**Hand-over after the customer visit: three-axis drone gimbal camera**

The customer is a specialist camera maker that sells through drone dealers. Survey and rescue crews fly small drones and want one stabilised unit that gives a daylight and a thermal picture together. We expect 500 a year.

**What it must do**
- Carry the customer's two camera modules. The thermal one is 640 x 512, 17.3 mm square and 11.6 mm deep, with an M12 x 0.5 lens barrel 7.5 mm long, and sees 40 x 32°. The daylight one is 10 mm square with an 8 mm barrel 8.6 mm long, and sees 92 x 59°. Nothing may show at the picture edges.
- Turn ±150° in yaw and ±45° in roll, and look from 30° up to 90° down. That view must hold while the drone tilts by 30°.
- Reach 100°/s on each axis, with jitter within ±0.05°.
- Keep its aim under 2 g sideways with the airframe level.

**What it must fit**
- Four M2.5 screws on 43 x 48 mm, from the dealers' damping plate.
- Base within 55 x 60 mm in plan; height within 75 mm, looking level ahead.
- Moving parts within a 100 mm circle about the yaw axis.
- Mass 120 g.
- Supply 12 to 26.2 V through a 12-way JST GH plug at the rear; about 4 W in level flight.
- Micro-HDMI, USB-C and microSD within reach of a finger. No cable may hang outside between the moving parts.

**Where it works**
- From -10 to 55 °C, including waiting on the ground in still air.
- The cameras must stand dust and drizzle in forward flight.

The maker has the usual shop of this trade: printers, small machining centres, lathes, an assembly bench and a test room. It has suppliers for castings, mouldings, sheet work, springs, circuit boards, cable sets, coatings and optics.

## Design

**One pixel decides the drive**

A thermal pixel covers 40°/640 = 0.06°, so the joints may have no play. A small gear train with 0.02 mm of backlash at 10 mm radius is loose by 0.11°, which already uses the whole ±0.05° band. I therefore drive each axis directly with a frameless brushless motor built into the two links. A motor without gears must hold any imbalance by current alone, so balance becomes the main concern of the layout.

The chain is base, yaw, roll, pitch, head. The two links between base and head are cranked arms, each with a rotor cup at one end and a stator housing at the other. A fork round the head would be stiffer. But a second arm of the same 11.7 x 5.9 mm section, some 55 mm long, adds about 10 g of solid aluminium, and mass is the tightest target. The head hangs from one side.

I could let all three axes meet in one point. The head would then balance itself about yaw, but the roll motor's end would lie about 46 mm behind the axis with nothing against it. I put the pitch axis 15.1 mm ahead of the yaw axis, so that head and roll motor oppose each other. The motor's end comes in to 30.7 mm, and the moving parts sweep a circle of 80 mm. Across the head, the heavy thermal module sits on the far side from the pitch motor, 13.3 mm beyond the roll axis.

The head still wins about yaw. A solid brass cap on the roll motor, about 5.0 g, and a brass cable cover on the yaw arm pull the centre of the 82 g that turn back to an estimated 2.1 mm from the axis. At 2 g sideways that asks 0.082 x 19.6 x 2.1 = 3.4 mN m. With an aluminium cap of the same shape it would be over 5. The yaw motor has a 5 mm stack, rated 4.6 mN m with a peak of 7.4. Reaching 100°/s in 0.1 s adds about 0.9 mN m (0.082 kg at 25 mm, 17.5 rad/s²), which the peak covers. Roll and pitch have 3 mm stacks, rated 2.8 and peaking at 5.2. I estimate their imbalance at no more than 0.6 and 0.2 mN m per g, so they have plenty in hand.

The magnet is one bonded neodymium ring whose poles fade into each other, which keeps cogging low. It sits in a bell of free-cutting steel, because the bell carries the flux. The air gap is 0.2 mm.

Each joint runs on two 5 x 8 x 2.5 flanged bearings in one reamed bore, with centres 5.2 mm apart. The worst load is on the front yaw bearing. With all the moving mass taken at the roll axis, it is 1.61 N x 37 mm / 5.2 mm = 11.5 N at 2 g. A wave spring parts the outer rings with 5 N, and they are bonded under that preload. The nut clamps the inner rings on an aluminium sleeve. A hard crash can still dent the races.

A tongue on the bell meets a lug on the stator's face 3° beyond each end of travel. To hold the view at 30° of tilt, pitch runs from 60° up to 120° down. At full roll the head's corner would hit the rim of the yaw cup. Longer arms would clear it but add mass and height, so I mill a scallop into the rim.

**Getting the wires through**

Yaw turns only ±150°, so a slip ring buys nothing; the cables may twist. Each stainless shaft has a 3.6 mm bore. The yaw shaft carries a 1.4 mm harness of 25 micro-coaxial wires and two 1 mm motor leads, which fill (1.4² + 2 x 1²)/3.6² = 31 % of it. The plugs are 2.3 x 1.2 mm in section and pass lengthwise. The floor of each arm's cup has a hatch under the shaft, so finished cables go in and out with the joints closed. Silicone combs grip them in both arms and on the control board, and a bush holds the harness in the pitch shaft. The twist stays in the free lengths between. The inside of an arm is a cable passage of 7.5 x 3.1 mm, and that sets the arm's section more than any load.

**Heat and weather**

Two boards of 47.4 x 39.4 mm are stacked in the base. The control board holds the main converters, motor bridges and controller. The video board above it presses its processor through a soft pad against the finned cover. The base keeps about 2.7 W. With some 0.010 m² of surface at 13 W/m²K that is 21 K of rise, so the case nears 76 °C on hot ground. It is too hot to hold, and the memory card must be rated for 85 °C. A thin plastic guard must cover the base wherever fingers reach it, let into the wall at the memory card so that the card can still be pressed home, with the fins left free. Its shape is still to be worked out, since an HDMI plug of 13.5 mm and the card's slot of 12 mm fill the 26 mm between the front lugs. It adds a few grams, and the heat of its surface and of the card has to be measured. In flight the airstream cools it. By the same sum the head, with the cameras' 0.95 W on some 0.0047 m², rises by 16 K to 71 °C. That is too hot to hold as well, and a guard or another remedy for it has still to be found. What heat do the camera modules stand?

The head's face is shut by a bonded glass before the daylight lens and an O-ring round the thermal lens ring, squeezed by a fifth. The germanium lens needs no glass. The joints have only running gaps, since rubbing seals would spoil the aim.

**Making 500 a year**

Die casting would need a tool for each housing, which 500 sets don't repay, and it would need draft on walls that are often 1 mm or less. I mill the housings: magnesium AZ31B for base and head, and 7075 for the arms and yaw seat, which hold the bearings. Magnesium is a third lighter than aluminium, but it needs a shop equipped for its flammable chips. Whether the maker's is must be settled before release. Against drizzle it gets an oxide layer all over and black paint outside. In return, inside corners get cutter radii, 2.1 mm in the base. Bells, shafts, nuts and sleeves are turned. The arms' covers are cut from sheet metal, and the combs, bush and pad from silicone sheet. Motors, bearings, cameras, connectors and finished cable sets are bought.

Assembly closes the three joints first, from pitch to yaw, so that they can be tried without cables. The cameras go on their carrier and into the head, the harness goes from there through the pitch shaft, and the head is screwed to its cup. Then the cables are threaded through the arms, and caps and covers close over them. The boards and the finned cover come last. For a new cable set, the head, the base and the same covers are opened, and the joints stay shut.

**Against the brief**

- Both camera modules: met. The thermal one, 17.3 mm square, lies in 19 mm of room, and the carrier has holes of 12.2 and 8.2 mm for the barrels.
- Yaw ±150°: met, with stops at 153°.
- Roll ±45°: to be tested. The stops are at 48°, but the head's corner passes the scallop with only about half a millimetre.
- Pitch 30° up to 90° down at 30° of tilt: met, with 60° up and 120° down.
- 100°/s and ±0.05°: to be tested; the cables' drag is unknown.
- 2 g sideways: to be tested. The balance torque of 3.4 mN m is within the rated 4.6, but cogging and cable drag take part of the rest.
- Mounting holes 43 x 48 mm, M2.5: met.
- Base: met, 50 x 53 mm over the lugs.
- Height: met, 68 mm.
- Circle: met, 80 mm.
- Mass 120 g: missed. I estimate 119 g without the guard: base 38, yaw arm 25, roll arm 19, head 37. The guard's few grams take it over the target. With base and head of aluminium it would be 15 g more. About 5 g of it is the balance cap. In aluminium the cap would save 3.4 g, but it would overload the yaw motor: what mass can the drones carry?
- 12-way plug at the rear: met. Supply of 12 to 26.2 V and 4 W in level flight: to be tested. Processor, cameras and control take about 2.9 W, or 3.7 W through converters at 78 %, before the motors work. With all three at rated torque I expect 11 W.
- No cable outside: met, those between the moving parts run through the shafts and arms. Ports within reach: met on the bare base, with HDMI and card in the front wall and USB-C in a side wall. The guard must leave them so.
- -10 to 55 °C: missed on hot ground, where the case is too hot to hold until the guard is worked out, and so is the head, which has none. The rest is to be tested.
- Dust and drizzle: to be tested. The face is sealed, the joints are not. Wet steel screws can corrode the magnesium wherever its coat is broken, so they need a sealing compound, which isn't specified yet.
- Clear picture edges: missed. With the drone 30° nose-down and the camera looking 30° up, the base's front lugs show near the upper corners of the daylight picture. If the drone leans toward a corner of the base and the camera looks up that way, a lug stands 14 mm beyond the daylight lens and 32 mm above it. That is 66° up where the lens points 60° up, so the lug reaches almost to the middle of the picture. The thermal lens sees it at 70°, inside its upper edge at 60 + 16 = 76°. The openings themselves clear the corner rays. Those from the daylight lens's rim pass 3.8 mm from its axis where the hole's radius is 4.1, and those from the thermal lens's rim 6.3 mm at the ring's mouth, where its radius is 6.8. A daylight hole of 7 mm would cut 0.3 mm into them, and a straight ring of 10.4 mm would cut 1.1 mm, and the edges could darken. The mounting holes fix the lugs: may both pictures be cropped where the cameras look up past the base?

Without power the head hangs limp, because there is no brake. That saves mass, but a clip or case that keeps it off its stops when carried has yet to be designed.

The model that follows still has the bare base. Its release waits for the guard, a remedy for the hot head, the screws' sealing compound and a shop equipped for magnesium, and for your answers on mass, cropping and the cameras' heat limit.

design.py (build123d, millimetres) builds the pieces and their assembly, and ends with product, the parts list, where each made piece names the folder of its shop programs. Its other words: bodies: what moves as one, the first standing still; joins: how the copies of a body hold; joints: a tree, each at 0 in the pose drawn; cables: drawn only; order: each copy with the way it comes from, and how far; show: about six seconds of the product at work; stands: false if it is held, hung or bolted down; mounted: what a wall, door or bench holds; part_of: the larger machine; yearly: how many are made in a year; spec: the ratings, loads, sizes and flows of such a product; drives: what moves each axis; tools: tool points with their payload. Part 1 of 2:

FILE: design.py
"""Three-axis gimbal with a daylight and a thermal camera, for small drones."""

import math

from build123d import *


YAW, ROLL = 129.5, 12
YAW_TRAVEL, ROLL_TRAVEL, LOOK_UP, LOOK_DOWN = 150, 45, 30, 90
AIRFRAME_TILT = 30  # the pitch axis goes so much further each way, to hold its view while the drone tilts
PITCH_UP, PITCH_DOWN = LOOK_UP + AIRFRAME_TILT, LOOK_DOWN + AIRFRAME_TILT
AXIS_HEIGHT = 26.9

WALL = 1.0
LEAD_IN = 0.3

# Small screws and pins
M16, M16_PITCH, M16_CLEAR, M16_CSK = 1.6, 0.35, 1.8, 3.2
M16_HEAD, M16_HEAD_H = 2.8, 0.8  # JCIS 10-70 type 3, pan and countersunk
M16_CORE, M16_MOUTH, M16_TAPPED, M16_DRILLED = 1.25, 2, 2.8, 3.35  # blind holes
M2, M2_CORE, M2_CLEAR = 2, 1.6, 2.2
M25, M25_CORE, M25_CLEAR = 2.5, 2.05, 2.7
PIN_D, PIN_L, PIN_HOLE, PIN_DEPTH = 1, 3, 1.05, 1.5

# The joint of all three axes: z = 0 is the stator's face, +z points to the rotor, +x to the cable way
JOINT_D, JOINT_BORE, JOINT_GAP = 19.6, 17.6, 0.8
HUB_D, HUB_L, HUB_FLAT, HUB_COLLAR_D, HUB_BORE, WEB = 9.6, 5.3, 0.15, 10.6, 8.02, 1  # the flat clocks the stator
BEARING_ID, BEARING_OD, BEARING_W, BEARING_FLANGE_D, BEARING_FLANGE_W, INNER_RING_D = 5, 8, 2.5, 9.2, 0.6, 5.9  # MF85ZZ
BEARING_FLOAT, JOURNAL_PLAY, SLEEVE_BORE, SLEEVE_D = 0.2, 0.01, 5.05, 6  # the nut clamps both inner rings on the sleeve; the rear outer ring floats
SPRING_OD, SPRING_ID, SPRING_FREE, PRELOAD = 7.8, 6.6, 3.7, 5  # a wave spring parts the outer rings with 5 N, and they are bonded under it
STACK, YAW_STACK, YAW_SUNK = 3, 5, 1  # the yaw motor is taller, and its stator's face lies inside the base
STATOR_D, YOKE_D, TOOTH_W, SLOTS, END_TURN = 14.8, 10.8, 1.3, 9, 0.6
MAGNET_ID, MAGNET_OVER, MAGNET_EDGE, POLES = 15.2, 0.1, 0.2, 12
BOND = 0.04  # glue line on the diameter
PLUG_GRIP = 0.04  # by this a plug spreads the contacts of its socket
BELL_ID, BELL_FLOOR, BELL_BACK, BELL_BOSS_D, BELL_BOSS_END = 16.4, 6.2, 7.1, 7.2, 8.1
BELL_PLAY, BELL_STEP_D = 0.04, 15.6
BELL_WINDOW_R, BELL_WINDOW_W, BELL_WINDOWS = 5.8, 3.2, ((-22, 22), (108, 122), (208, 252))
BELL_SCREW_R, BELL_SCREW_ANGLES, BELL_PAD_R = 5.7, (65, 165, 295), 1.7  # uneven, so that the bell fits one way
TONGUE_ANGLE, TONGUE_TIP, STOP_ID, STOP_OD, STOP_CLEAR, OVERTRAVEL = 30, 0.3, 15, 17.2, 0.3, 3  # the bell's tongue meets a lug on the stator's face
YAW_SWEEP, ROLL_SWEEP, PITCH_SWEEP = (half + OVERTRAVEL + TONGUE_ANGLE / 2 for half in (YAW_TRAVEL, ROLL_TRAVEL, (PITCH_UP + PITCH_DOWN) / 2))
YAW_STOP, ROLL_STOP, PITCH_STOP = ((middle + sweep, middle + 360 - sweep) for middle, sweep in ((90, YAW_SWEEP), (-90, ROLL_SWEEP), (90, PITCH_SWEEP)))
BELL_CLOCK = 90 + (PITCH_DOWN - PITCH_UP) / 2
SHAFT_BORE, SHAFT_SEAT_D, SHAFT_PRESS, SHAFT_END, SHAFT_TAIL, SHAFT_PITCH = 3.6, 6, 0.02, 8.5, -3.8, 0.5  # the reamed bore passes the plugs
FLARE_D, FLARE_ANGLE, TAIL_MOUTH, SHAFT_THREAD_END = 4.8, 60, 4, -1.1
BUSH_SEAT_D, BUSH_Z, DRILL_POINT = 4.2, 6.4, 118  # the harness bush stops on the cone at the seat's end
NUT_D, NUT_COLLAR_D, NUT_NOSE, NUT_SLOT, NUT_SLOT_DEEP = 6, 7.4, 0.2, 1, 0.5  # tightened to 0.03 N m
RING_MAGNET_D, RING_MAGNET_L, SENSOR_R = 9, 1.5, 6.3  # the angle sensor lies beside the magnet, in 28 to 77 mT over a turn; it needs 15
ROOM_D, ENCODER_ROOM_D, ROOM_CORNER = 17.2, 16.8, 1.6
LEDGE, LEDGE_R, LEDGE_ANGLES, LEDGE_PAD_D = 4.1, 7, (92, 268), 3.5  # the encoder board's own two screws
CAP_ANGLES, CAP_TAPPED, CAP_DRILLED = (60, 180, 300), 3.5, 4.05  # three posts locate the board and carry the cap
WIRE_R, WIRE_ANGLES, WIRE_D, WIRE_SLOT = 6.3, (211, 224, 237), 0.4, 1.6  # stator leads
THIN_BOARD, ENCODER_PLAY, ENCODER_HOLE, WIRE_HOLE, ENCODER_SOCKET_R = 0.8, 0.15, 4.2, 0.8, 5.6
HOUSING_L, CAP_T, CAP_FLOAT = 10.2, 1, 0.1
WEIGHT_D, WEIGHT_L, WEIGHT_FOOT_D, WEIGHT_WAY_R, WEIGHT_WAY = JOINT_BORE - 0.1, 2.6, 3.2, 2.2, (-5, 3.8, 4.35)  # the roll motor's cap is the yaw axis's counterweight
WEIGHT_LEAD_INS, WEIGHT_LEAD_ARC = (85, 205), 70  # between its feet
POST_TOP = LEDGE + THIN_BOARD
STATOR_Z, YAW_STATOR_Z = HUB_L - STACK, HUB_L + YAW_SUNK - YAW_STACK
BEARING_FRONT = HUB_L + BEARING_FLANGE_W
BEARING_REAR = -WEB - BEARING_FLOAT - BEARING_FLANGE_W
SLEEVE_Z, SLEEVE_L = BEARING_REAR + BEARING_W, BEARING_FRONT - BEARING_REAR - 2 * BEARING_W

# The arm: z along the rotor cup from its closed end, +x toward the stator housing
CUP_L, ARM_W, ARM_T, KNEE, CRANK, DROP = 11, 11.7, 5.9, 15.8, 9, 23.8
REACH = KNEE + CRANK + ARM_T
STATOR_FACE = REACH - HOUSING_L
CUP_SEAT = CUP_L + JOINT_GAP - BELL_BACK
SLOPE_L = (CRANK + ARM_T) * math.sqrt(2)
COVER_T, COVER_W, COVER_START, COVER_CORNER, COVER_PLAY, COVER_SCREW = 1, 9.7, 0.6, 1.6, 0.2, 3
CHANNEL_W, CHANNEL_DEEP, CHANNEL_END = 7.7, 3.1, 1.5
LANE_Y, LANE_W, LANE_DEEP, BEND_RELIEF = 2.7, 2.15, 4.9, 0.3
PASSAGE_W, PASSAGE_H, PASSAGE_END = 7.5, 3.1, 7.4
OVERLAY_T, OVERLAY_GAP, CUP_FLOOR, HATCH_W, HATCH_END = 0.5, 0.1, 1.3, 6, 8.3  # a taped cover is the cup's end face: the plugs leave the shaft by a hatch under it
GRIP_W, GRIP_L, GRIP_R, GRIP_NECK, GRIP_SHOULDER, GRIP_AT = 7, 3.2, 0.5, 5.2, 1, 7.75  # the seat of a strain relief, between two shoulders
RELIEF_T, RELIEF_H, RELIEF_LEAD, RELIEF_SLIT, RELIEF_WAYS, RELIEF_WAY_H = 3, CHANNEL_DEEP - COVER_T, 0.5, 0.2, (1.6, -0.3, -1.8), 0.95
RELIEF_SQUEEZE = 0.5  # nearly closes the slits, and squeezes each cable by a sixth of a millimetre
RELIEF_W = GRIP_W + RELIEF_SQUEEZE
SCALLOP_R, SCALLOP_OUT, SCALLOP_ANGLE, SCALLOP_Z, SCALLOP_PAD_R = 10, 12.1, 145, -5.6, 8.2  # in the yaw cup's rim, behind the roll arm: the head's corner passes here at full roll
ROOT_R = 2  # where the arm meets the stator housing
PASSAGE_Z = CUP_FLOOR + PASSAGE_H / 2

# The base: z = 0 is its underside, +y points ahead
BASE_L, BASE_W, BASE_R, SEAM, FIN_ROOT, BASE_H = 50, 42, 1.5, 10, 19.9, 21.9
BASE_CORNER = 2.1  # inside corners
FIN_PITCH, FIN_SLOT, FIN_SLOTS, FIN_L = 3.66, 1, 13, 40.2
ROOF, FIN_HOLLOW_END, FIN_HOLLOW_CLEAR = 0.8, 18.4, 2.2  # the fins are hollow, except round the processor's pedestal
LUG_FROM, LUG_TO, LUG_OUTER, LUG_OUTER_R, LUG_INNER, LUG_INNER_R = 6.1, 12.2, (43, 48), 2.5, (32.5, 46), 2.3
LUG_BLEND = 1.05
DOWEL_X, DOWEL_Y, DOWEL_HOLE = 18.9, -21.9, 1.1
EAR_T, EAR_R, EAR_D, EAR_ANGLES, SEAT_PLAY, SEAT_RING_D, SEAT_RING_TOP = 1, 12.2, 4.2, (50, 180, 310), 0.04, 21.6, 2.6
SEAT_TOP = YAW_SUNK + POST_TOP
BOARD_L, BOARD_W, BOARD_T, BOARD_R, BOARD_HOLES, POST_R = 47.4, 39.4, 0.8, 2.5, (43, 35), 1.7
CONTROL_Z, SPACER_L, SPACER_D, CONTROL_HOLE, POST_TAPPED, POST_DRILLED = 7.7, 5, 3.4, 5.5, 4, 4.6
CLAMP_X, CLAMP_L, CLAMP_T, CLAMP_H, CLAMP_PITCH = -5.6, 14, 4.7, 4.6, 10.8  # holds a strain relief on the control board, under the video board
VIDEO_Z = CONTROL_Z + BOARD_T + SPACER_L
CHIP_AT, CHIP, CHIP_H = (11, -8), 13, 1.3
PAD, PAD_T, PAD_R, PAD_SQUEEZE, PAD_PLAY, PAD_RIM, PAD_RIM_H = 8, 1.5, 1.1, 0.35, 0.4, 10.4, 0.5
PAD_Z = VIDEO_Z + BOARD_T + CHIP_H
PAD_SEAT = PAD_Z + PAD_T - PAD_SQUEEZE
MAIN_WAYS, MAIN_PITCH, MAIN_W, MAIN_H, MAIN_L, MAIN_OUT = 12, 1.25, 16.25, 4.15, 5.7, 3.1  # JST GHR-12V-S
MAIN_SOCKET_W, MAIN_SOCKET_H, MAIN_SOCKET_L, MAIN_MOUTH, MAIN_LIFT = 18.25, 4.25, 4.05, 2.45, 0.15  # JST SM12B-GHS-TB
MAIN_AT = (5.5, -17.45)  # the socket's mouth lies at the inside of the wall, so the plug stands out by 2
HDMI_AT, HDMI_W, HDMI_H = (-7.1, 18.3), 6.5, 2.8  # HDMI type D, with room for a plug 13.5 wide beside the lug
USB_AT, USB_W, USB_H = (-21.3, -8.3), 8.94, 3.26  # USB type C
CARD_AT, CARD_W, CARD_L, CARD_H, CARD_MOUTH = (5.8, 11.6), 13.85, 15.95, 1.68, 8.12  # microSD, Hirose DM3AT
CARD_WAY, CARD_WAY_AT, CARD_SLOT, CARD_SLOT_R, CARD_RIDGE = (11.2, 0.9), (0.4, 1.05), (12, 1.7), 0.8, 0.3  # the slot passes the card with its grip ridge
CARD_SLOT_AT = (CARD_AT[0] - CARD_WAY_AT[0], VIDEO_Z - CARD_WAY_AT[1] - CARD_RIDGE / 2)
SCOOP_R, SCOOP_DEEP, SCOOP_L = 5, 0.5, 8  # a finger presses the card in as far as the scoop's floor
PORT_PLAY, WINDOW_R = 0.3, 0.8
STACK_AT, HARNESS_AT = (19, 6), (-3, -11.6)
YAW_LEAD_AT, TWIN_LEAD_AT = (14.4, 0), (-13.4, 2.2)

# The head, in the pitch joint's frame: +x to the rear, +y down
HEAD_W, HEAD_H, HEAD_L, HEAD_R, HEAD_END_R = 36.7, 21, 27.6, 2.5, 1
PITCH_GAP, HEAD_SIDE = 0.3, 7.3
HEAD_SEAM, HEAD_FAR = HEAD_SIDE + HEAD_R, HEAD_SIDE + HEAD_W
HEAD_FACE_WALL, HEAD_CORNER, HEAD_POST_R = 2, 3.1, 1.6
UNDERCUT_FROM, UNDERCUT_TO, UNDERCUT_R = 14.3, 26.7, 4  # the posts are cut away behind their threads
HEAD_SCREWS, HEAD_TAPPED, HEAD_DRILLED = (23, 15), 3.1, 3.7
PILOT_H, PILOT_PLAY, PILOT_FROM, PILOT_R = 0.8, 0.05, 10.2, 0.4
DAY_Z, THERMAL_Z = 17.4, 33.8
DAY_HOLE, DAY_CONE, DAY_CONE_ANGLE = 8.2, 12, 120  # clear of the corner rays from the lens's rim
PANE_D, PANE_T, PANE_PLAY, PANE_SEAT = 10, 0.5, 0.1, 1.4  # a bonded cover glass shuts the daylight opening
RING_D, RING_PLAY, RING_BEVEL_D, RING_BORE, RING_SLOT, RING_SLOT_DEEP = 16.6, 0.5, 18.6, 10.4, 1, 0.4
SEAL_BORE, SEAL_CORD, GLAND_D, GLAND_W, GLAND_LIP = 15, 1, 15.5, 1.3, 0.7  # O-ring 15 x 1 round the lens ring, squeezed by a fifth
TOP_SCREW_X, TOP_SCREW_PITCH = -4.7, 14.6

# The cameras and their carrier: z = 0 is the carrier's back, +z to the rear, +x down, +y toward the thermal camera
CARRIER_X, CARRIER_T, RAIL_T, RAIL_H, CARRIER_FROM, CARRIER_TO = -2.9, 1.2, 3.6, 4.4, -5.6, 25.3
CARRIER_TOP, CARRIER_BOTTOM, RAIL_FROM = -(HEAD_H / 2 - WALL), 8.6, 7.1
EYE_PITCH = THERMAL_Z - DAY_Z
CORE, CORE_L, BARREL_D, BARREL_PITCH, BARREL_L, BARREL_NOSE, GERMANIUM_D = 17.3, 11.6, 12, 0.5, 7.5, 1, 9.4  # M12 lens barrel
CORE_SCREWS = [(6.2, EYE_PITCH - 5.8), (6.2, EYE_PITCH + 5.8)]
DAY_HOLDER, DAY_HOLDER_L, DAY_BARREL_D, DAY_BARREL_L, DAY_GLASS_D = 10, 3.3, 8, 8.6, 5.4
DAY_SCREWS = [(-6.2, 0), (6.2, 0)]
RING_THREAD_L, RING_NECK_D, RING_BACK, RING_EDGE, RING_MOUTH_D, BARREL_PLAY = 3.2, 14.2, -0.9, 0.2, 13.6, 0.2  # the ring's bore widens to its mouth with the corner rays
RING_LIP = HEAD_L / 2 + CARRIER_X - BARREL_L
RING_HOLE_DEEP, RING_THREAD_END, GLAND_Z = RING_LIP + 2.1, BARREL_NOSE - 0.2, GLAND_LIP - RING_LIP
GYRO_Z, GYRO_POST_D, GYRO_POSTS, GYRO_L, GYRO_FROM, GYRO_TO = 9.3, 3.3, [(6.9, -3.9), (-6.9, 3.9)], 18.2, -5.8, 6.9
GYRO_HARNESS_AT, GYRO_DAY_AT, GYRO_THERMAL_AT = (0, 0.3), (-0.4, 4.9), (1.2, 4.9)

# Harness
FINE_PITCH, SOCKET_W, SOCKET_H, SOCKET_WALL, PLUG_T = 0.4, 2.8, 1.5, 0.5, 0.6  # micro-coaxial connector, Hirose DF36
BLADE_W, BLADE_H, BLADE_Y = 0.9, 0.6, 0.25  # the plug's blade lies off centre
LEAD_WAYS, HARNESS_WAYS, LEAD_D, HARNESS_D, FLEX_T = 15, 25, 1, 1.4, 0.25
BUSH_T, BUSH_SQUEEZE = 2, 0.4  # holds the harness in the pitch shaft
PLUG_Z = SOCKET_H - PLUG_T / 2

ON = (Align.CENTER, Align.CENTER, Align.MIN)
UNDER = (Align.CENTER, Align.CENTER, Align.MAX)
OVER = Rot(180, 0, 0)
ROTOR_END = Pos(0, 0, CUP_L + JOINT_GAP) * OVER  # an arm on the rotor of a joint
STATOR_END = Pos(STATOR_FACE, 0, -DROP) * Rot(0, -90, 0)  # the next joint on that arm
SLOPE = Plane((KNEE, 0, ARM_T), x_dir=(1, 0, -1), z_dir=(1, 0, 1))  # the arm's outer slope
ARM_BACK = Plane((REACH, 0, -CRANK), x_dir=(0, 0, -1), z_dir=(1, 0, 0))  # its outer face past the bend
ARM_GRIP = SLOPE.location * Pos(GRIP_AT, 0, -COVER_T)
RELIEF = Plane((-RELIEF_T / 2, 0, -RELIEF_H), x_dir=(0, 1, 0), z_dir=(1, 0, 0)).location  # a strain relief in its seat
HEAD_FRONT = Plane((-HEAD_L / 2, 0, 0), x_dir=(0, 0, 1), z_dir=(-1, 0, 0))
OPTICS = Plane((CARRIER_X, 0, DAY_Z), x_dir=(0, 1, 0), z_dir=(1, 0, 0)).location


def polar(radius, angles):
    return [(radius * math.cos(math.radians(a)), radius * math.sin(math.radians(a))) for a in angles]


def corners(size):
    return [(i * size[0] / 2, j * size[1] / 2) for i, j in ((-1, -1), (1, -1), (1, 1), (-1, 1))]


BELL_SCREWS = polar(BELL_SCREW_R, BELL_SCREW_ANGLES)
HEAD_BELL_ANGLES = [a + BELL_CLOCK for a in BELL_SCREW_ANGLES]
CUP_ANGLES = [-a for a in BELL_SCREW_ANGLES]
CUP_SCREWS = polar(BELL_SCREW_R, CUP_ANGLES)
LEDGE_SCREWS, CAP_SCREWS = polar(LEDGE_R, LEDGE_ANGLES), polar(LEDGE_R, CAP_ANGLES)
SCALLOP_AT = (*polar(SCALLOP_OUT, [SCALLOP_ANGLE])[0], SCALLOP_Z)
CLAMP_SCREWS = [(CLAMP_X, side * CLAMP_PITCH / 2) for side in (-1, 1)]
EAR_SCREWS = polar(EAR_R, EAR_ANGLES)
SEAT_SCREWS = [(x, -y) for x, y in EAR_SCREWS]
DOWELS = [(-DOWEL_X, DOWEL_Y), (DOWEL_X, DOWEL_Y)]
FINS = [(k + 1 - FIN_SLOTS / 2) * FIN_PITCH for k in range(FIN_SLOTS - 1)]
PEDESTAL_CLEAR = PAD_RIM / 2 + FIN_HOLLOW_CLEAR
FIN_HOLLOWS = [(x, CHIP_AT[1] + PEDESTAL_CLEAR if abs(x - CHIP_AT[0]) < PEDESTAL_CLEAR else FIN_SLOT / 2 - FIN_HOLLOW_END, FIN_HOLLOW_END - FIN_SLOT / 2) for x in FINS]
TOP_SCREWS = [THERMAL_Z - TOP_SCREW_PITCH / 2, THERMAL_Z + TOP_SCREW_PITCH / 2]


def tapped_hole(tapped, drilled):
    """An M1.6 thread with its chamfer, and the drilled hole under it."""
    Cylinder(M16 / 2, tapped, align=UNDER, mode=Mode.SUBTRACT)
    Cylinder(M16_CORE / 2, drilled, align=UNDER, mode=Mode.SUBTRACT)
    Cone(M16 / 2, M16_MOUTH / 2, (M16_MOUTH - M16) / 2, align=UNDER, mode=Mode.SUBTRACT)


def countersunk_hole(depth):
    Cylinder(M16_CLEAR / 2, depth, align=UNDER, mode=Mode.SUBTRACT)
    Cone(M16_CLEAR / 2, M16_CSK / 2, (M16_CSK - M16_CLEAR) / 2, align=UNDER, mode=Mode.SUBTRACT)


def turned(*outline):
    """A half section through (diameter, z) points."""
    with BuildSketch(Plane.XZ) as section:
        Polygon(*[(d / 2, z) for d, z in outline], align=None)
    return section.sketch


def lobed_room(d, pad_circle, angles, pad_r, scalloped=False):
    """A round room with screw pads on its wall."""
    with BuildSketch() as room:
        Circle(d / 2)
        for angle in angles:
            with PolarLocations(pad_circle + 2, 1, angle):
                SlotCenterToCenter(4, 2 * pad_r, mode=Mode.SUBTRACT)
        if scalloped:
            with Locations(SCALLOP_AT[:2]):
                Circle(SCALLOP_PAD_R, mode=Mode.SUBTRACT)
        offset(amount=-ROOM_CORNER)
        offset(amount=ROOM_CORNER)
    return room.sketch


def board_recess():
    return lobed_room(JOINT_BORE, LEDGE_R, CAP_ANGLES, LEDGE_PAD_D / 2)


def grip_seat():
    """The room for a strain relief and its cables, which run along x; z = 0 is its mouth."""
    with BuildPart() as seat:
        with BuildSketch():
            RectangleRounded(GRIP_L + 2 * LEAD_IN, GRIP_W + 2 * LEAD_IN, GRIP_R + LEAD_IN)
        extrude(amount=-LEAD_IN, taper=45)
        with BuildSketch():
            RectangleRounded(GRIP_L, GRIP_W, GRIP_R)
            Rectangle(2 * GRIP_L, GRIP_NECK)
        extrude(amount=-RELIEF_H)
    return seat.part


def stator_housing(depth, stop, stator_z):
    """Hub, web, stop lug and encoder room of one joint."""
    mouth = HUB_BORE + 2 * LEAD_IN
    with BuildPart() as housing:
        revolve(turned((HUB_BORE, LEAD_IN - WEB), (mouth, -WEB), (mouth, -depth), (JOINT_D, -depth), (JOINT_D, 0), (HUB_COLLAR_D, 0), (HUB_COLLAR_D, stator_z),
                       (HUB_D, stator_z), (HUB_D, HUB_L - 0.2), (HUB_D - 0.4, HUB_L), (mouth, HUB_L), (HUB_BORE, HUB_L - LEAD_IN)), Axis.Z)
        with Locations((HUB_FLAT - HUB_D / 2, 0, stator_z)):
            Box(WALL, HUB_D, HUB_L, align=(Align.MAX, Align.CENTER, Align.MIN), mode=Mode.SUBTRACT)
        with Locations((0, 0, -POST_TOP)):
            Cylinder(JOINT_BORE / 2, depth, rotation=(0, 0, 180), align=UNDER, mode=Mode.SUBTRACT)
        extrude(Pos(0, 0, -LEDGE) * board_recess(), -THIN_BOARD, mode=Mode.SUBTRACT)
        extrude(Pos(0, 0, -WEB) * lobed_room(ENCODER_ROOM_D, LEDGE_R, CAP_ANGLES + LEDGE_ANGLES, LEDGE_PAD_D / 2), WEB - LEDGE, mode=Mode.SUBTRACT)
        with Locations(*[Pos(x, y, -LEDGE) * OVER for x, y in LEDGE_SCREWS]):
            tapped_hole(M16_TAPPED, M16_DRILLED)
        with BuildSketch():
            Polygon((0, 0), *polar(JOINT_D, (stop[0], sum(stop) / 2, stop[1])), align=None)
            Circle(STOP_OD / 2, mode=Mode.INTERSECT)
            Circle(STOP_ID / 2, mode=Mode.SUBTRACT)
        extrude(amount=stator_z - STOP_CLEAR)
        with BuildSketch():
            SlotArc(CenterArc((0, 0), WIRE_R, WIRE_ANGLES[0], WIRE_ANGLES[-1] - WIRE_ANGLES[0], mode=Mode.PRIVATE), WIRE_SLOT)
        extrude(amount=-WEB, mode=Mode.SUBTRACT)
    return housing.part


def root_blend():
    foot = STATOR_FACE - KNEE - CRANK
    with BuildPart() as blend:
        with BuildSketch(Plane.XZ):
            with Locations((JOINT_D / 2, foot)):
                Rectangle(2 * ROOT_R, 2 * ROOT_R)
            with Locations((JOINT_D / 2 + ROOT_R, foot + ROOT_R)):
                Circle(ROOT_R, mode=Mode.SUBTRACT)
        revolve(axis=Axis.Z)
        Box(JOINT_D, ARM_W, REACH, align=(Align.MIN, Align.CENTER, Align.CENTER), mode=Mode.INTERSECT)
    return blend.part


def cranked_arm(stop, scalloped):
    housing = stator_housing(HOUSING_L - CAP_T - CAP_FLOAT, stop, STATOR_Z)
    blend, grip = STATOR_END * root_blend(), ARM_GRIP * grip_seat()
    wide_from = GRIP_AT + GRIP_L / 2 + GRIP_SHOULDER
    with BuildPart() as arm:
        with BuildSketch(Plane.XZ):
            Polygon((0, 0), (KNEE, 0), (KNEE + CRANK, -CRANK), (KNEE + CRANK, -DROP), (REACH, -DROP), (REACH, -CRANK), (KNEE, ARM_T), (0, ARM_T), align=None)
        extrude(amount=ARM_W / 2, both=True)
        Cylinder(JOINT_D / 2, CUP_L, align=ON)

        # Stator housing, with room for its cap
        add(blend)
        with Locations(STATOR_END):
            Cylinder(JOINT_D / 2 - WALL / 2, HOUSING_L, align=UNDER, mode=Mode.SUBTRACT)
            with Locations((0, 0, CAP_T + CAP_FLOAT - HOUSING_L)):
                Cylinder(JOINT_D / 2 + COVER_PLAY, 2 * CAP_T, align=UNDER, mode=Mode.SUBTRACT)
        add(STATOR_END * housing)
        with Locations(*[STATOR_END * Pos(x, y, -POST_TOP) * OVER for x, y in CAP_SCREWS]):
            tapped_hole(CAP_TAPPED, CAP_DRILLED)

        # Rotor cup, with the cable room under the bell, the hatch in its floor and room for the cup cover
        extrude(Pos(0, 0, CUP_FLOOR) * lobed_room(ROOM_D, BELL_SCREW_R, CUP_ANGLES, BELL_PAD_R, scalloped), CUP_L, mode=Mode.SUBTRACT)
        with BuildSketch():
            with Locations((-HATCH_W / 2, 0)):
                SlotOverall(HATCH_END + HATCH_W / 2, HATCH_W, align=(Align.MIN, Align.CENTER))
        extrude(amount=CUP_FLOOR, mode=Mode.SUBTRACT)
        Box(2 * KNEE, 2 * JOINT_D, OVERLAY_T, align=ON, mode=Mode.SUBTRACT)
        with Locations((0, 0, CUP_SEAT)):
            Cylinder(JOINT_BORE / 2, CUP_L, align=ON, mode=Mode.SUBTRACT)
            with Locations(*CUP_SCREWS):
                tapped_hole(M16_TAPPED, M16_DRILLED)
        with Locations((0, 0, CUP_L)):
            Cone(JOINT_BORE / 2, JOINT_BORE / 2 + LEAD_IN, LEAD_IN, align=UNDER, mode=Mode.SUBTRACT)
        if scalloped:
            with Locations(Pos(SCALLOP_AT) * Rot(0, 0, SCALLOP_ANGLE)):
                Sphere(SCALLOP_R, mode=Mode.SUBTRACT)

        # Two cable lanes past the cover screw, the rebate for the cover, and the channel under it, which is narrow as far as the strain relief's seat
        with BuildSketch(ARM_BACK):
            with Locations((COVER_SCREW, LANE_Y), (COVER_SCREW, -LANE_Y)):
                SlotCenterToCenter(9, LANE_W)
        extrude(amount=-LANE_DEEP, mode=Mode.SUBTRACT)
        with BuildSketch(SLOPE):
            with Locations((COVER_START, 0)):
                RectangleRounded(SLOPE_L + 3, COVER_W, COVER_CORNER, align=(Align.MIN, Align.CENTER))
        extrude(amount=-COVER_T, mode=Mode.SUBTRACT)
        with BuildSketch(SLOPE):
            with Locations((COVER_START + WALL, 0)):
                RectangleRounded(SLOPE_L / 2, GRIP_NECK, COVER_CORNER, align=(Align.MIN, Align.CENTER))
            with Locations((wide_from, 0)):
                RectangleRounded(SLOPE_L - CHANNEL_END - wide_from, CHANNEL_W, COVER_CORNER, align=(Align.MIN, Align.CENTER))
        extrude(amount=-CHANNEL_DEEP, mode=Mode.SUBTRACT)
        add(grip, mode=Mode.SUBTRACT)
        with BuildSketch(ARM_BACK):
            with Locations((DROP / 4, 0)):
                Rectangle(DROP - CRANK, COVER_W)
        extrude(amount=-COVER_T, mode=Mode.SUBTRACT)
        with BuildSketch(ARM_BACK):
            with Locations((WALL, 0)):
                RectangleRounded(5, COVER_W, LANE_W / 2, align=(Align.MAX, Align.CENTER))
        extrude(amount=-COVER_T - BEND_RELIEF, mode=Mode.SUBTRACT)
        with BuildSketch(Plane.YZ.offset(PASSAGE_END)):
            with Locations((0, PASSAGE_Z)):
                SlotOverall(PASSAGE_W, PASSAGE_H)
        extrude(amount=REACH, mode=Mode.SUBTRACT)
        with Locations(ARM_BACK.location * Pos(COVER_SCREW, 0, -COVER_T)):
            tapped_hole(M16_TAPPED, M16_DRILLED)
    return arm.part


def make_yaw_arm():
    return cranked_arm(ROLL_STOP, True)


def make_arm():
    return cranked_arm(PITCH_STOP, False)


def cup_cover(scalloped):
    """Its straight end lies against the step at the arm's knee."""
    with BuildPart() as cover:
        with BuildSketch():
            Circle(JOINT_D / 2)
            Rectangle(KNEE - OVERLAY_GAP, ARM_W, align=(Align.MIN, Align.CENTER))
            if scalloped:
                with Locations(SCALLOP_AT[:2]):
                    Circle(math.sqrt(SCALLOP_R ** 2 - SCALLOP_Z ** 2), mode=Mode.SUBTRACT)
        extrude(amount=OVERLAY_T)
    return cover.part


def make_yaw_cup_cover():
    return cup_cover(True)


def make_cup_cover():
    return cup_cover(False)


def make_channel_cover():
    width = COVER_W - 2 * COVER_PLAY
    start = COVER_START + COVER_PLAY
    with BuildPart() as cover:
        with BuildSketch(SLOPE):
            with Locations((start, 0)):
                RectangleRounded(SLOPE_L, width, COVER_CORNER, align=(Align.MIN, Align.CENTER))
        extrude(amount=-2 * CRANK)
        with BuildSketch(Plane.XZ) as section:
            outer = [(KNEE, ARM_T), (REACH, -CRANK), (REACH, -DROP)]
            inner = [(REACH - COVER_T, -DROP), (REACH - COVER_T, -CRANK - COVER_T * math.tan(math.pi / 8)), (KNEE - COVER_T * math.sqrt(2), ARM_T)]
            Polygon(*outer, *inner, align=None)
            fillet(section.vertices().sort_by_distance((*outer[1], 0))[0], 2 * COVER_T)
            fillet(section.vertices().sort_by_distance((*inner[1], 0))[0], COVER_T)
        strip = extrude(amount=width / 2, both=True, mode=Mode.PRIVATE)
        with Locations((REACH, 0, -CRANK)):
            Box(2 * ARM_T, width, DROP, align=UNDER)
        add(strip, mode=Mode.INTERSECT)
        with Locations(STATOR_END):
            Cylinder(JOINT_D / 2 + COVER_PLAY, 2 * REACH, mode=Mode.SUBTRACT)
        with Locations(ARM_BACK.location * Pos(COVER_SCREW, 0)):
            countersunk_hole(COVER_T)
    return cover.part


def make_yaw_channel_cover():
    """The same in brass: it lies behind the yaw axis and adds to the counterweight."""
    return make_channel_cover()


def make_strain_relief():
    """A comb, which is put on the cables at their marks and pressed with them across into its seat. There its slits close on them, so that their twist ends here."""
    with BuildPart() as relief:
        with BuildSketch() as comb:
            Rectangle(RELIEF_W, RELIEF_H, align=(Align.CENTER, Align.MIN))
            chamfer(comb.vertices().group_by(Axis.Y)[0], RELIEF_LEAD)
            with Locations(*[(at, 0) for at in RELIEF_WAYS]):
                Rectangle(RELIEF_SLIT, 2 * RELIEF_WAY_H, mode=Mode.SUBTRACT)
        extrude(amount=RELIEF_T)
        for at, d in zip(RELIEF_WAYS, (HARNESS_D, LEAD_D, LEAD_D)):
            with Locations((at, RELIEF_WAY_H)):
                Hole(d / 2)
    return relief.part


def make_harness_bush():
    """It is bonded round the harness at its mark, and follows it into the pitch shaft's flared mouth."""
    with BuildPart() as bush:
        with BuildSketch():
            Circle((BUSH_SEAT_D + BUSH_SQUEEZE) / 2)
            Rectangle(BUSH_SEAT_D, RELIEF_SLIT, align=(Align.MIN, Align.CENTER), mode=Mode.SUBTRACT)
        extrude(amount=BUSH_T)
        Hole(HARNESS_D / 2)
    return bush.part


def make_cable_clamp():
    """A cradle with the same seat as the arms have; z = 0 stands on the board."""
    seat = Pos(0, 0, CLAMP_H) * grip_seat()
    with BuildPart() as clamp:
        Box(CLAMP_T, CLAMP_L, CLAMP_H, align=ON)
        add(seat, mode=Mode.SUBTRACT)
        with Locations(*[Pos(0, y) * OVER for _, y in CLAMP_SCREWS]):
            tapped_hole(CLAMP_H, CLAMP_H)
    return clamp.part


def make_motor_cap():
    legs = HOUSING_L - POST_TOP
    with BuildPart() as cap:
        Cylinder(JOINT_D / 2, CAP_T, align=UNDER)
        chamfer(cap.edges().group_by(Axis.Z)[-1], LEAD_IN)
        with Locations(*CAP_SCREWS):
            Cylinder(LEDGE_PAD_D / 2, legs, align=UNDER)  # the legs centre the cap and stand on the arm's posts
            countersunk_hole(legs)
    return cap.part


def make_balance_cap():
    """Solid brass over the roll encoder, open for the cables' way, weighs against the head."""
    legs, (apex, x, y) = HOUSING_L - POST_TOP, WEIGHT_WAY
    lead_in = revolve(turned((WEIGHT_D - 2 * LEAD_IN, -WEIGHT_L), (WEIGHT_D, -WEIGHT_L), (WEIGHT_D, LEAD_IN - WEIGHT_L)), Axis.Z, WEIGHT_LEAD_ARC)
    with BuildPart() as cap:
        Cylinder(JOINT_D / 2, CAP_T, align=UNDER)
        chamfer(cap.edges().group_by(Axis.Z)[-1], LEAD_IN)
        Cylinder(WEIGHT_D / 2, WEIGHT_L, align=UNDER)
        with Locations(*[Rot(0, 0, angle) for angle in WEIGHT_LEAD_INS]):
            add(lead_in, mode=Mode.SUBTRACT)
        with BuildSketch(Plane.XY.offset(-CAP_T)) as cable_way:
            Polygon((apex, 0), (x, -y), (JOINT_D, -y), (JOINT_D, y), (x, y), align=None)
            fillet(cable_way.vertices(), WEIGHT_WAY_R)
        extrude(amount=-WEIGHT_L, mode=Mode.SUBTRACT)
        with Locations(*CAP_SCREWS):
            Cylinder(WEIGHT_FOOT_D / 2, legs, align=UNDER)
            countersunk_hole(legs)
    return cap.part


def make_yaw_seat():
    housing = stator_housing(POST_TOP, YAW_STOP, YAW_STATOR_Z)
    with BuildPart() as seat:
        with BuildSketch(Plane.XY.offset(-POST_TOP)):
            Circle(JOINT_D / 2)
            for angle in EAR_ANGLES:
                with PolarLocations(EAR_R - 2, 1, angle):
                    SlotCenterToCenter(4, EAR_D)
            offset(amount=BASE_CORNER)
            offset(amount=-BASE_CORNER)
            Circle(JOINT_D / 2 - WALL / 2, mode=Mode.SUBTRACT)
        extrude(amount=EAR_T)
        add(housing)
        chamfer(seat.edges().filter_by_position(Axis.Z, 0, 0).sort_by(SortBy.LENGTH)[-1], LEAD_IN)
        with Locations(*[Pos(x, y, -POST_TOP) * OVER for x, y in EAR_SCREWS]):
            countersunk_hole(EAR_T)
    return seat.part


def magnet_ends(stack, stator_z):
    return stator_z - MAGNET_OVER, stator_z + stack + MAGNET_OVER


def rotor_bell(stack, stator_z, sunk):
    outside, floor, back = JOINT_BORE - BELL_PLAY, BELL_FLOOR + sunk, BELL_BACK + sunk
    rim, magnet_end = magnet_ends(stack, stator_z)
    with BuildPart() as bell:
        revolve(turned((BELL_ID, TONGUE_TIP), (outside, TONGUE_TIP), (outside, back - LEAD_IN), (outside - 2 * LEAD_IN, back), (0, back), (0, floor),
                       (BELL_STEP_D, floor), (BELL_STEP_D, magnet_end), (BELL_ID, magnet_end)), Axis.Z)
        with Locations((0, 0, BELL_BOSS_END)):
            Cylinder(BELL_BOSS_D / 2, BELL_BOSS_END - max(BELL_FLOOR, magnet_end), align=UNDER)
            Hole(SHAFT_SEAT_D / 2)
        with BuildSketch():  # the rim is cut back, except for the stop tongue
            Circle(JOINT_D / 2)
            Polygon((0, 0), *polar(JOINT_D, (-TONGUE_ANGLE / 2, TONGUE_ANGLE / 2)), align=None, mode=Mode.SUBTRACT)
        extrude(amount=rim, mode=Mode.SUBTRACT)
        with Locations(*[Pos(x, y, floor) * OVER for x, y in BELL_SCREWS]):
            countersunk_hole(back - floor)
        with BuildSketch(Plane.XY.offset(floor)):
            for start, end in BELL_WINDOWS:
                SlotArc(CenterArc((0, 0), BELL_WINDOW_R, start, end - start, mode=Mode.PRIVATE), BELL_WINDOW_W)
        extrude(amount=back - floor, mode=Mode.SUBTRACT)
    return bell.part


def make_yaw_rotor_bell():
    return rotor_bell(YAW_STACK, YAW_STATOR_Z, YAW_SUNK)


def make_rotor_bell():
    return rotor_bell(STACK, STATOR_Z, 0)


def make_hollow_shaft():
    journal, seat = BEARING_ID - JOURNAL_PLAY, SHAFT_SEAT_D + SHAFT_PRESS
    flare = (FLARE_D - BUSH_SEAT_D) / 2 / math.tan(math.radians(FLARE_ANGLE / 2))
    shoulder = (BUSH_SEAT_D - SHAFT_BORE) / 2 / math.tan(math.radians(DRILL_POINT / 2))
    with BuildPart() as shaft:
        revolve(turned((SHAFT_BORE, SHAFT_TAIL + (TAIL_MOUTH - SHAFT_BORE) / 2), (TAIL_MOUTH, SHAFT_TAIL), (journal - 2 * LEAD_IN, SHAFT_TAIL), (journal, SHAFT_TAIL + LEAD_IN), (journal, BEARING_FRONT),
                       (seat - LEAD_IN, BEARING_FRONT), (seat, BEARING_FRONT + LEAD_IN), (seat, BELL_BOSS_END), (BELL_BOSS_D, BELL_BOSS_END), (BELL_BOSS_D, SHAFT_END),
                       (FLARE_D, SHAFT_END), (BUSH_SEAT_D, SHAFT_END - flare), (BUSH_SEAT_D, BUSH_Z), (SHAFT_BORE, BUSH_Z - shoulder)), Axis.Z)  # the flared mouths spare the wires
    return shaft.part


def make_bearing_sleeve():
    """Of the hub's alloy, so that heat doesn't change the preload."""
    return make_ring(SLEEVE_D, SLEEVE_BORE, SLEEVE_L)


def make_shaft_nut():
    collar, seat = BEARING_REAR - NUT_NOSE, SHAFT_TAIL + RING_MAGNET_L
    with BuildPart() as nut:
        revolve(turned((BEARING_ID, SHAFT_TAIL), (NUT_D, SHAFT_TAIL), (NUT_D, seat), (NUT_COLLAR_D, seat), (NUT_COLLAR_D, collar),
                       (NUT_D, collar), (NUT_D, BEARING_REAR), (BEARING_ID, BEARING_REAR)), Axis.Z)
        with Locations((0, 0, SHAFT_TAIL)):
            Box(NUT_COLLAR_D, NUT_SLOT, NUT_SLOT_DEEP, align=ON, mode=Mode.SUBTRACT)
    return nut.part


def lug_outline():
    """The base with its four twin lugs."""
    with BuildSketch() as outline:
        RectangleRounded(BASE_L, BASE_W, BASE_R)
        for (length, width), radius in ((LUG_OUTER, LUG_OUTER_R), (LUG_INNER, LUG_INNER_R)):
            with GridLocations(length, 1, 2, 1):
                SlotCenterToCenter(width, 2 * radius, rotation=90)
        with GridLocations((LUG_OUTER[0] + LUG_INNER[0]) / 2, 1, 2, 1):
            Rectangle(LUG_OUTER_R, LUG_INNER[1] + 1)
        offset(amount=LUG_BLEND)
        offset(amount=-LUG_BLEND)
    return outline.sketch


def make_base_shell():
    inside = (BASE_L - 2 * WALL, BASE_W - 2 * WALL)
    with BuildPart() as shell:
        with BuildSketch():
            RectangleRounded(BASE_L, BASE_W, BASE_R)
        extrude(amount=SEAM)
        extrude(Pos(0, 0, LUG_FROM) * lug_outline(), SEAM - LUG_FROM)
        with BuildSketch(Plane.XY.offset(CONTROL_Z)):
            RectangleRounded(*inside, BASE_CORNER)
        extrude(amount=SEAM, mode=Mode.SUBTRACT)
        with BuildSketch(Plane.XY.offset(WALL)):  # a post in each corner carries the boards
            Rectangle(*inside)
            with GridLocations(BOARD_HOLES[0] + 2 * POST_R, BOARD_HOLES[1] + 2 * POST_R, 2, 2):
                RectangleRounded(4 * POST_R, 4 * POST_R, POST_R, mode=Mode.SUBTRACT)
            offset(amount=-BASE_CORNER)
            offset(amount=BASE_CORNER)
        extrude(amount=SEAM, mode=Mode.SUBTRACT)
        with BuildSketch():  # a ring centres the yaw seat
            Circle(SEAT_RING_D / 2)
            with Locations(*SEAT_SCREWS):
                Circle(EAR_D / 2)
            offset(amount=BASE_CORNER)
            offset(amount=-BASE_CORNER)
        extrude(amount=SEAT_RING_TOP)
        with Locations(*SEAT_SCREWS):
            Cylinder(EAR_D / 2, SEAT_TOP - EAR_T, align=ON)
        with Locations((0, 0, SEAT_TOP - EAR_T)):
            with Locations(*SEAT_SCREWS):
                tapped_hole(M16_TAPPED, M16_DRILLED)
        Hole((JOINT_D + SEAT_PLAY) / 2)
        with Locations((0, 0, CONTROL_Z)):
            with GridLocations(*BOARD_HOLES, 2, 2):
                tapped_hole(POST_TAPPED, POST_DRILLED)
        with GridLocations(*LUG_OUTER, 2, 2):
            Hole(M25 / 2)
        with GridLocations(*LUG_INNER, 2, 2):
            Hole(M2 / 2)
        with Locations(*[(x, y, SEAM) for x, y in DOWELS]):
            Hole(PIN_HOLE / 2, PIN_DEPTH)
        with BuildSketch(Plane.XZ.offset(inside[1] / 2 - WALL)):
            with Locations((MAIN_AT[0], CONTROL_Z - MAIN_LIFT - MAIN_H / 2)):
                RectangleRounded(MAIN_W + 2 * PORT_PLAY, MAIN_H + 2 * PORT_PLAY, WINDOW_R)
        extrude(amount=BASE_W / 2, mode=Mode.SUBTRACT)
    return shell.part


def make_finned_cover():
    ceiling, scoop = FIN_ROOT - ROOF, BASE_W / 2 - SCOOP_DEEP + SCOOP_R
    with BuildPart() as cover:
        with BuildSketch(Plane.XY.offset(SEAM)):
            RectangleRounded(BASE_L, BASE_W, BASE_R)
        extrude(amount=FIN_ROOT - SEAM)
        extrude(Pos(0, 0, SEAM) * lug_outline(), LUG_TO - SEAM)
        with BuildSketch(Plane.XY.offset(FIN_ROOT)):
            RectangleRounded(BASE_L, FIN_L, BASE_R)
            with GridLocations(FIN_PITCH, 1, FIN_SLOTS, 1):
                Rectangle(FIN_SLOT, BASE_W, mode=Mode.SUBTRACT)
        extrude(amount=BASE_H - FIN_ROOT)
        with BuildSketch(Plane.XY.offset(SEAM)):
            RectangleRounded(BASE_L - 2 * WALL, BASE_W - 2 * WALL, BASE_CORNER)
        extrude(amount=ceiling - SEAM, mode=Mode.SUBTRACT)
        with BuildSketch(Plane.XY.offset(ceiling)):
            for x, start, end in FIN_HOLLOWS:
                SlotCenterPoint((x, (start + end) / 2), (x, end), FIN_SLOT)
        extrude(amount=BASE_H - FIN_ROOT, mode=Mode.SUBTRACT)
        with BuildSketch(Plane.XY.offset(ceiling)):  # takes the video processor's heat
            with Locations(CHIP_AT):
                RectangleRounded(PAD_RIM, PAD_RIM, BASE_CORNER)
        extrude(amount=PAD_SEAT - PAD_RIM_H - ceiling)
        with BuildSketch(Plane.XY.offset(PAD_SEAT)):
            with Locations(CHIP_AT):
                RectangleRounded(PAD + PAD_PLAY, PAD + PAD_PLAY, PAD_R)
        extrude(amount=-PAD_RIM_H, mode=Mode.SUBTRACT)
        with Locations((0, 0, LUG_TO)):
            with GridLocations(*LUG_OUTER, 2, 2):
                Hole(M25_CLEAR / 2, LUG_TO - SEAM)
            with GridLocations(*LUG_INNER, 2, 2):
                Hole(M2_CLEAR / 2, LUG_TO - SEAM)
            with Locations(*DOWELS):
                Hole(DOWEL_HOLE / 2, LUG_TO - SEAM)
        with Locations((HDMI_AT[0], BASE_W / 2, VIDEO_Z + PORT_PLAY)):
            Box(HDMI_W + 2 * PORT_PLAY, 4 * WALL, SEAM, align=UNDER, mode=Mode.SUBTRACT)
        with Locations((-BASE_L / 2, USB_AT[1], VIDEO_Z + PORT_PLAY)):
            Box(4 * WALL, USB_W + 2 * PORT_PLAY, SEAM, align=UNDER, mode=Mode.SUBTRACT)
        with BuildSketch(Plane.XZ.offset(-BASE_W / 2)):
            with Locations(CARD_SLOT_AT):
                RectangleRounded(*CARD_SLOT, CARD_SLOT_R)
        extrude(amount=2 * WALL, mode=Mode.SUBTRACT)
        with BuildSketch(Plane.XY.offset(CARD_SLOT_AT[1])):
            with Locations((CARD_SLOT_AT[0], scoop)):
                SlotCenterToCenter(SCOOP_L, 2 * SCOOP_R)
                Rectangle(BASE_L, 2 * SCOOP_R, align=(Align.CENTER, Align.MAX), mode=Mode.SUBTRACT)
        revolve(axis=Axis((0, scoop, CARD_SLOT_AT[1]), (1, 0, 0)), mode=Mode.SUBTRACT)
    return cover.part


def make_thermal_pad():
    with BuildPart() as pad:
        with BuildSketch():
            RectangleRounded(PAD, PAD, PAD_R)
        extrude(amount=PAD_T)
    return pad.part


def head_skin():
    with BuildPart() as skin:
        with BuildSketch(Plane.YZ):
            with Locations((0, HEAD_SIDE + HEAD_W / 2)):
                RectangleRounded(HEAD_H, HEAD_W, HEAD_R)
        extrude(amount=HEAD_L / 2, both=True)
        fillet(skin.faces().filter_by(Axis.X).edges(), HEAD_END_R)
    return skin.part


def head_room():
    """The inside of the head, with a screw post in each corner."""
    with BuildSketch() as room:
        with Locations(((HEAD_FACE_WALL - WALL) / 2, 0)):
            Rectangle(HEAD_L - HEAD_FACE_WALL - WALL, HEAD_H - 2 * WALL)
        with GridLocations(HEAD_SCREWS[0] + 2 * HEAD_POST_R, HEAD_SCREWS[1] + 2 * HEAD_POST_R, 2, 2):
            RectangleRounded(4 * HEAD_POST_R, 4 * HEAD_POST_R, HEAD_POST_R, mode=Mode.SUBTRACT)
        offset(amount=-HEAD_CORNER)
        offset(amount=HEAD_CORNER)
    return room.sketch


def make_head_shell():
    skin, room = head_skin(), head_room()
    cone = (DAY_CONE - DAY_HOLE) / 2 / math.tan(math.radians(DAY_CONE_ANGLE / 2))
    with BuildPart() as shell:
        add(skin)
        split(bisect_by=Plane.XY.offset(HEAD_SEAM), keep=Keep.TOP)
        extrude(room, HEAD_FAR - WALL, mode=Mode.SUBTRACT)
        with BuildSketch(Plane.XY.offset(UNDERCUT_FROM)):
            with Locations(((HEAD_FACE_WALL - WALL) / 2, 0)):
                RectangleRounded(HEAD_L - HEAD_FACE_WALL - WALL, HEAD_H - 2 * WALL, UNDERCUT_R)
        extrude(amount=UNDERCUT_TO - UNDERCUT_FROM, mode=Mode.SUBTRACT)
        with Locations(*[Pos(x, y, HEAD_SEAM) * OVER for x, y in corners(HEAD_SCREWS)]):
            tapped_hole(HEAD_TAPPED, HEAD_DRILLED)
        with Locations(HEAD_FRONT.location * Pos(THERMAL_Z, 0)):
            Cylinder((RING_D + RING_PLAY) / 2, RING_HOLE_DEEP, align=UNDER, mode=Mode.SUBTRACT)
            Cone((RING_D + RING_PLAY) / 2, RING_BEVEL_D / 2, (RING_BEVEL_D - RING_D - RING_PLAY) / 2, align=UNDER, mode=Mode.SUBTRACT)
        with Locations(HEAD_FRONT.location * Pos(DAY_Z, 0)):
            Cylinder(DAY_HOLE / 2, 2 * HEAD_FACE_WALL, align=UNDER, mode=Mode.SUBTRACT)
            Cylinder((PANE_D + PANE_PLAY) / 2, PANE_SEAT, align=UNDER, mode=Mode.SUBTRACT)
            Cone(DAY_HOLE / 2, DAY_CONE / 2, cone, align=UNDER, mode=Mode.SUBTRACT)
        with Locations(*[Pos(TOP_SCREW_X, -HEAD_H / 2, z) * Rot(90, 0, 0) for z in TOP_SCREWS]):
            countersunk_hole(WALL)
    return shell.part

def make_head_cover():
    skin, room = head_skin(), head_room()
    with BuildPart() as cover:
        add(skin)
        split(bisect_by=Plane.XY.offset(HEAD_SEAM), keep=Keep.BOTTOM)
        with Locations((0, 0, PITCH_GAP)):
            Cylinder(JOINT_D / 2, HEAD_SEAM - PITCH_GAP, align=ON)
            Cylinder(JOINT_BORE / 2, BELL_BACK - PITCH_GAP, align=ON, mode=Mode.SUBTRACT)
            Cone(JOINT_BORE / 2 + LEAD_IN, JOINT_BORE / 2, LEAD_IN, align=ON, mode=Mode.SUBTRACT)
        with BuildSketch(Plane.XY.offset(HEAD_SEAM)):  # two pilots that enter the shell
            add(room)
            offset(amount=-PILOT_PLAY)
            Rectangle(2 * PILOT_FROM, HEAD_H, mode=Mode.SUBTRACT)
            offset(amount=-PILOT_R)
            offset(amount=PILOT_R)
        extrude(amount=PILOT_H)
        chamfer(cover.edges().group_by(Axis.Z)[-1], LEAD_IN)
        extrude(lobed_room(ROOM_D, BELL_SCREW_R, HEAD_BELL_ANGLES, BELL_PAD_R), HEAD_SEAM, mode=Mode.SUBTRACT)
        with Locations(*[Pos(x, y, BELL_BACK) * OVER for x, y in polar(BELL_SCREW_R, HEAD_BELL_ANGLES)]):
            tapped_hole(HEAD_SEAM - BELL_BACK, HEAD_SEAM - BELL_BACK)
        with Locations(*[Pos(x, y, HEAD_SIDE) * OVER for x, y in corners(HEAD_SCREWS)]):
            countersunk_hole(HEAD_R)
    return cover.part


def make_camera_carrier():
    with BuildPart() as carrier:
        with BuildSketch():
            with Locations((CARRIER_TOP, CARRIER_FROM)):
                RectangleRounded(CARRIER_BOTTOM - CARRIER_TOP, CARRIER_TO - CARRIER_FROM, 0.5, align=Align.MIN)
        extrude(amount=-CARRIER_T)
        with BuildSketch():  # the rail that lies against the head's top wall
            with Locations((CARRIER_TOP, RAIL_FROM)):
                RectangleRounded(RAIL_H, CARRIER_TO - RAIL_FROM, 0.5, align=Align.MIN)
        extrude(amount=-RAIL_T)
        with Locations(*GYRO_POSTS):
            Cylinder(GYRO_POST_D / 2, GYRO_Z, align=ON)
        with Locations(*[(x, y, GYRO_Z) for x, y in GYRO_POSTS]):
            tapped_hole(POST_TAPPED, POST_DRILLED)
        with Locations((0, EYE_PITCH)):
            Hole((BARREL_D + BARREL_PLAY) / 2)
        Hole((DAY_BARREL_D + BARREL_PLAY) / 2)
        with Locations(*CORE_SCREWS, *DAY_SCREWS):
            Hole(M16_CLEAR / 2)
        with Locations(*[Pos(CARRIER_TOP, z - DAY_Z, TOP_SCREW_X - CARRIER_X) * Rot(0, -90, 0) for z in TOP_SCREWS]):
            tapped_hole(M16_TAPPED, M16_DRILLED)
    return carrier.part


def make_lens_ring():
    with BuildPart() as ring:
        revolve(turned((RING_BORE, 0), (RING_MOUTH_D, -RING_LIP), (RING_D - 2 * RING_EDGE, -RING_LIP), (RING_D, RING_EDGE - RING_LIP),
                       (RING_D, GLAND_Z), (GLAND_D, GLAND_Z), (GLAND_D, GLAND_Z + GLAND_W), (RING_D, GLAND_Z + GLAND_W),
                       (RING_D, RING_BACK), (RING_NECK_D, RING_BACK), (RING_NECK_D, RING_THREAD_L), (BARREL_D, RING_THREAD_L), (BARREL_D, RING_THREAD_END),
                       (BARREL_D - BARREL_PITCH, RING_THREAD_END), (BARREL_D - BARREL_PITCH, 0)), Axis.Z)
        with Locations((0, 0, -RING_LIP)):
            with PolarLocations(0, 2, angular_range=180):
                Box(RING_D + 1, RING_SLOT, RING_SLOT_DEEP, align=ON, mode=Mode.SUBTRACT)
    return ring.part


def make_encoder_board():
    recess = board_recess()
    with BuildPart() as board:
        with BuildSketch():
            add(recess)
            offset(amount=-ENCODER_PLAY)
        extrude(amount=THIN_BOARD)
        Hole(ENCODER_HOLE / 2)
        with Locations(*LEDGE_SCREWS):
            Hole(M16_CLEAR / 2)
        with Locations(*polar(WIRE_R, [-a for a in WIRE_ANGLES])):
            Hole(WIRE_HOLE / 2)
    return board.part


def base_board(cable_hole=0):
    with BuildPart() as board:
        with BuildSketch():
            RectangleRounded(BOARD_L, BOARD_W, BOARD_R)
        extrude(amount=BOARD_T)
        with GridLocations(*BOARD_HOLES, 2, 2):
            Hole(M16_CLEAR / 2)
        if cable_hole:
            Hole(cable_hole / 2)
            with Locations(*CLAMP_SCREWS):
                Hole(M16_CLEAR / 2)
    return board.part


def make_control_board():
    return base_board(CONTROL_HOLE)


def make_video_board():
    return base_board()


def make_gyro_board():
    with BuildPart() as board:
        with BuildSketch():
            with Locations((0, GYRO_FROM)):
                RectangleRounded(GYRO_L, GYRO_TO - GYRO_FROM, 1, align=(Align.CENTER, Align.MIN))
        extrude(amount=THIN_BOARD)
        with Locations(*GYRO_POSTS):
            Hole(M16_CLEAR / 2)
    return board.part


# Bought parts


def make_stator_stack(length, stator_z):
    with BuildPart() as stack:
        with BuildSketch(Plane.XY.offset(stator_z)):
            Circle(STATOR_D / 2)
            Circle(STATOR_D / 2 - 0.3, mode=Mode.SUBTRACT)
            with PolarLocations(STATOR_D / 2, SLOTS, 180 / SLOTS):
                Rectangle(2, 0.8, mode=Mode.SUBTRACT)
            with PolarLocations((STATOR_D + YOKE_D) / 4 - 0.2, SLOTS):
                Rectangle((STATOR_D - YOKE_D) / 2, TOOTH_W)
            Circle(YOKE_D / 2)
            Circle((HUB_D + BOND) / 2, mode=Mode.SUBTRACT)
            with Locations((HUB_FLAT - (HUB_D + BOND) / 2, 0)):
                Rectangle(2 * HUB_FLAT, HUB_D / 3, align=(Align.MAX, Align.CENTER))
        extrude(amount=length)
    return stack.part


def make_stator_winding(length, stator_z):
    with BuildPart() as winding:
        with BuildSketch(Plane.YZ.offset(YOKE_D / 2 + 0.05)) as coil:
            with Locations((0, stator_z + length / 2)):
                RectangleRounded(3.4, length + 2 * END_TURN, 1)
                Rectangle(TOOTH_W, length, mode=Mode.SUBTRACT)
        turn = extrude(coil.sketch, 1.4, mode=Mode.PRIVATE)
        with PolarLocations(0, SLOTS):
            add(turn)
        with BuildSketch(Plane.XY.offset(stator_z - END_TURN - 0.2)):
            Circle(WIRE_R + 0.3)
            Circle(WIRE_R - 0.3, mode=Mode.SUBTRACT)
        extrude(amount=0.3)
        with Locations(*[(x, y, stator_z - END_TURN) for x, y in polar(WIRE_R, WIRE_ANGLES)]):
            Cylinder(WIRE_D / 2, stator_z - END_TURN + POST_TOP + 0.3, align=UNDER)
    return winding.part


def make_rotor_magnet(length, stator_z):
    """One moulded, epoxy-coated ring. Its poles fade into each other, so that the rotor cogs little."""
    start, end = magnet_ends(length, stator_z)
    outside = BELL_ID - BOND
    with BuildPart() as magnet:
        revolve(turned((MAGNET_ID, start), (outside, start), (outside, end - 2 * MAGNET_EDGE), (outside - 2 * MAGNET_EDGE, end), (MAGNET_ID, end)), Axis.Z)
    return magnet.part


def make_ring(outside, inside, length):
    with BuildPart() as ring:
        Cylinder(outside / 2, length, align=ON)
        Hole(inside / 2)
    return ring.part


def make_bearing_outer():
    shield, land = INNER_RING_D + 0.05, BEARING_OD - 1
    with BuildPart() as ring:
        revolve(turned((shield, 0.2), (land, 0.2), (land, 0), (BEARING_FLANGE_D, 0), (BEARING_FLANGE_D, BEARING_FLANGE_W), (BEARING_OD, BEARING_FLANGE_W), (BEARING_OD, BEARING_W - 0.1),
                       (BEARING_OD - 0.2, BEARING_W), (land, BEARING_W), (land, BEARING_W - 0.2), (shield, BEARING_W - 0.2)), Axis.Z)
    return ring.part


def make_pin():
    with BuildPart() as pin:
        Cylinder(PIN_D / 2, PIN_L, align=ON)
        chamfer(pin.edges().filter_by(GeomType.CIRCLE), 0.1)
    return pin.part


def make_flat_screw(length):
    with BuildPart() as screw:
        revolve(turned((0, 0), (0, -length), (M16 - 0.4, -length), (M16, 0.2 - length), (M16, -M16_HEAD_H), (M16_HEAD, (M16_HEAD - M16_CSK) / 2), (M16_HEAD, 0)), Axis.Z)
        with PolarLocations(0, 2, angular_range=180):
            Box(1.5, 0.35, 0.5, align=UNDER, mode=Mode.SUBTRACT)
    return screw.part


def make_pan_screw(length):
    with BuildPart() as screw:
        Cylinder(M16_HEAD / 2, M16_HEAD_H, align=ON)
        fillet(screw.edges().group_by(Axis.Z)[-1], M16_HEAD_H / 3)
        with Locations((0, 0, M16_HEAD_H)):
            with PolarLocations(0, 2, angular_range=180):
                Box(M16, 0.35, M16_HEAD_H / 2, align=UNDER, mode=Mode.SUBTRACT)
        Cylinder(M16 / 2, length, align=UNDER)
        chamfer(screw.edges().group_by(Axis.Z)[0], 0.2)
    return screw.part


def make_cap_screw(length):
    with BuildPart() as screw:
        Cylinder(1.9, M2, align=ON)
        chamfer(screw.edges().group_by(Axis.Z)[-1], 0.2)
        with BuildSketch(Plane.XY.offset(M2)):
            RegularPolygon(0.75, 6, major_radius=False)
        extrude(amount=-1.1, mode=Mode.SUBTRACT)
        Cylinder(M2 / 2, length, align=UNDER)
        chamfer(screw.edges().group_by(Axis.Z)[0], 0.24)
    return screw.part


def socket_length(ways):
    return (ways - 1) * FINE_PITCH + 2.6
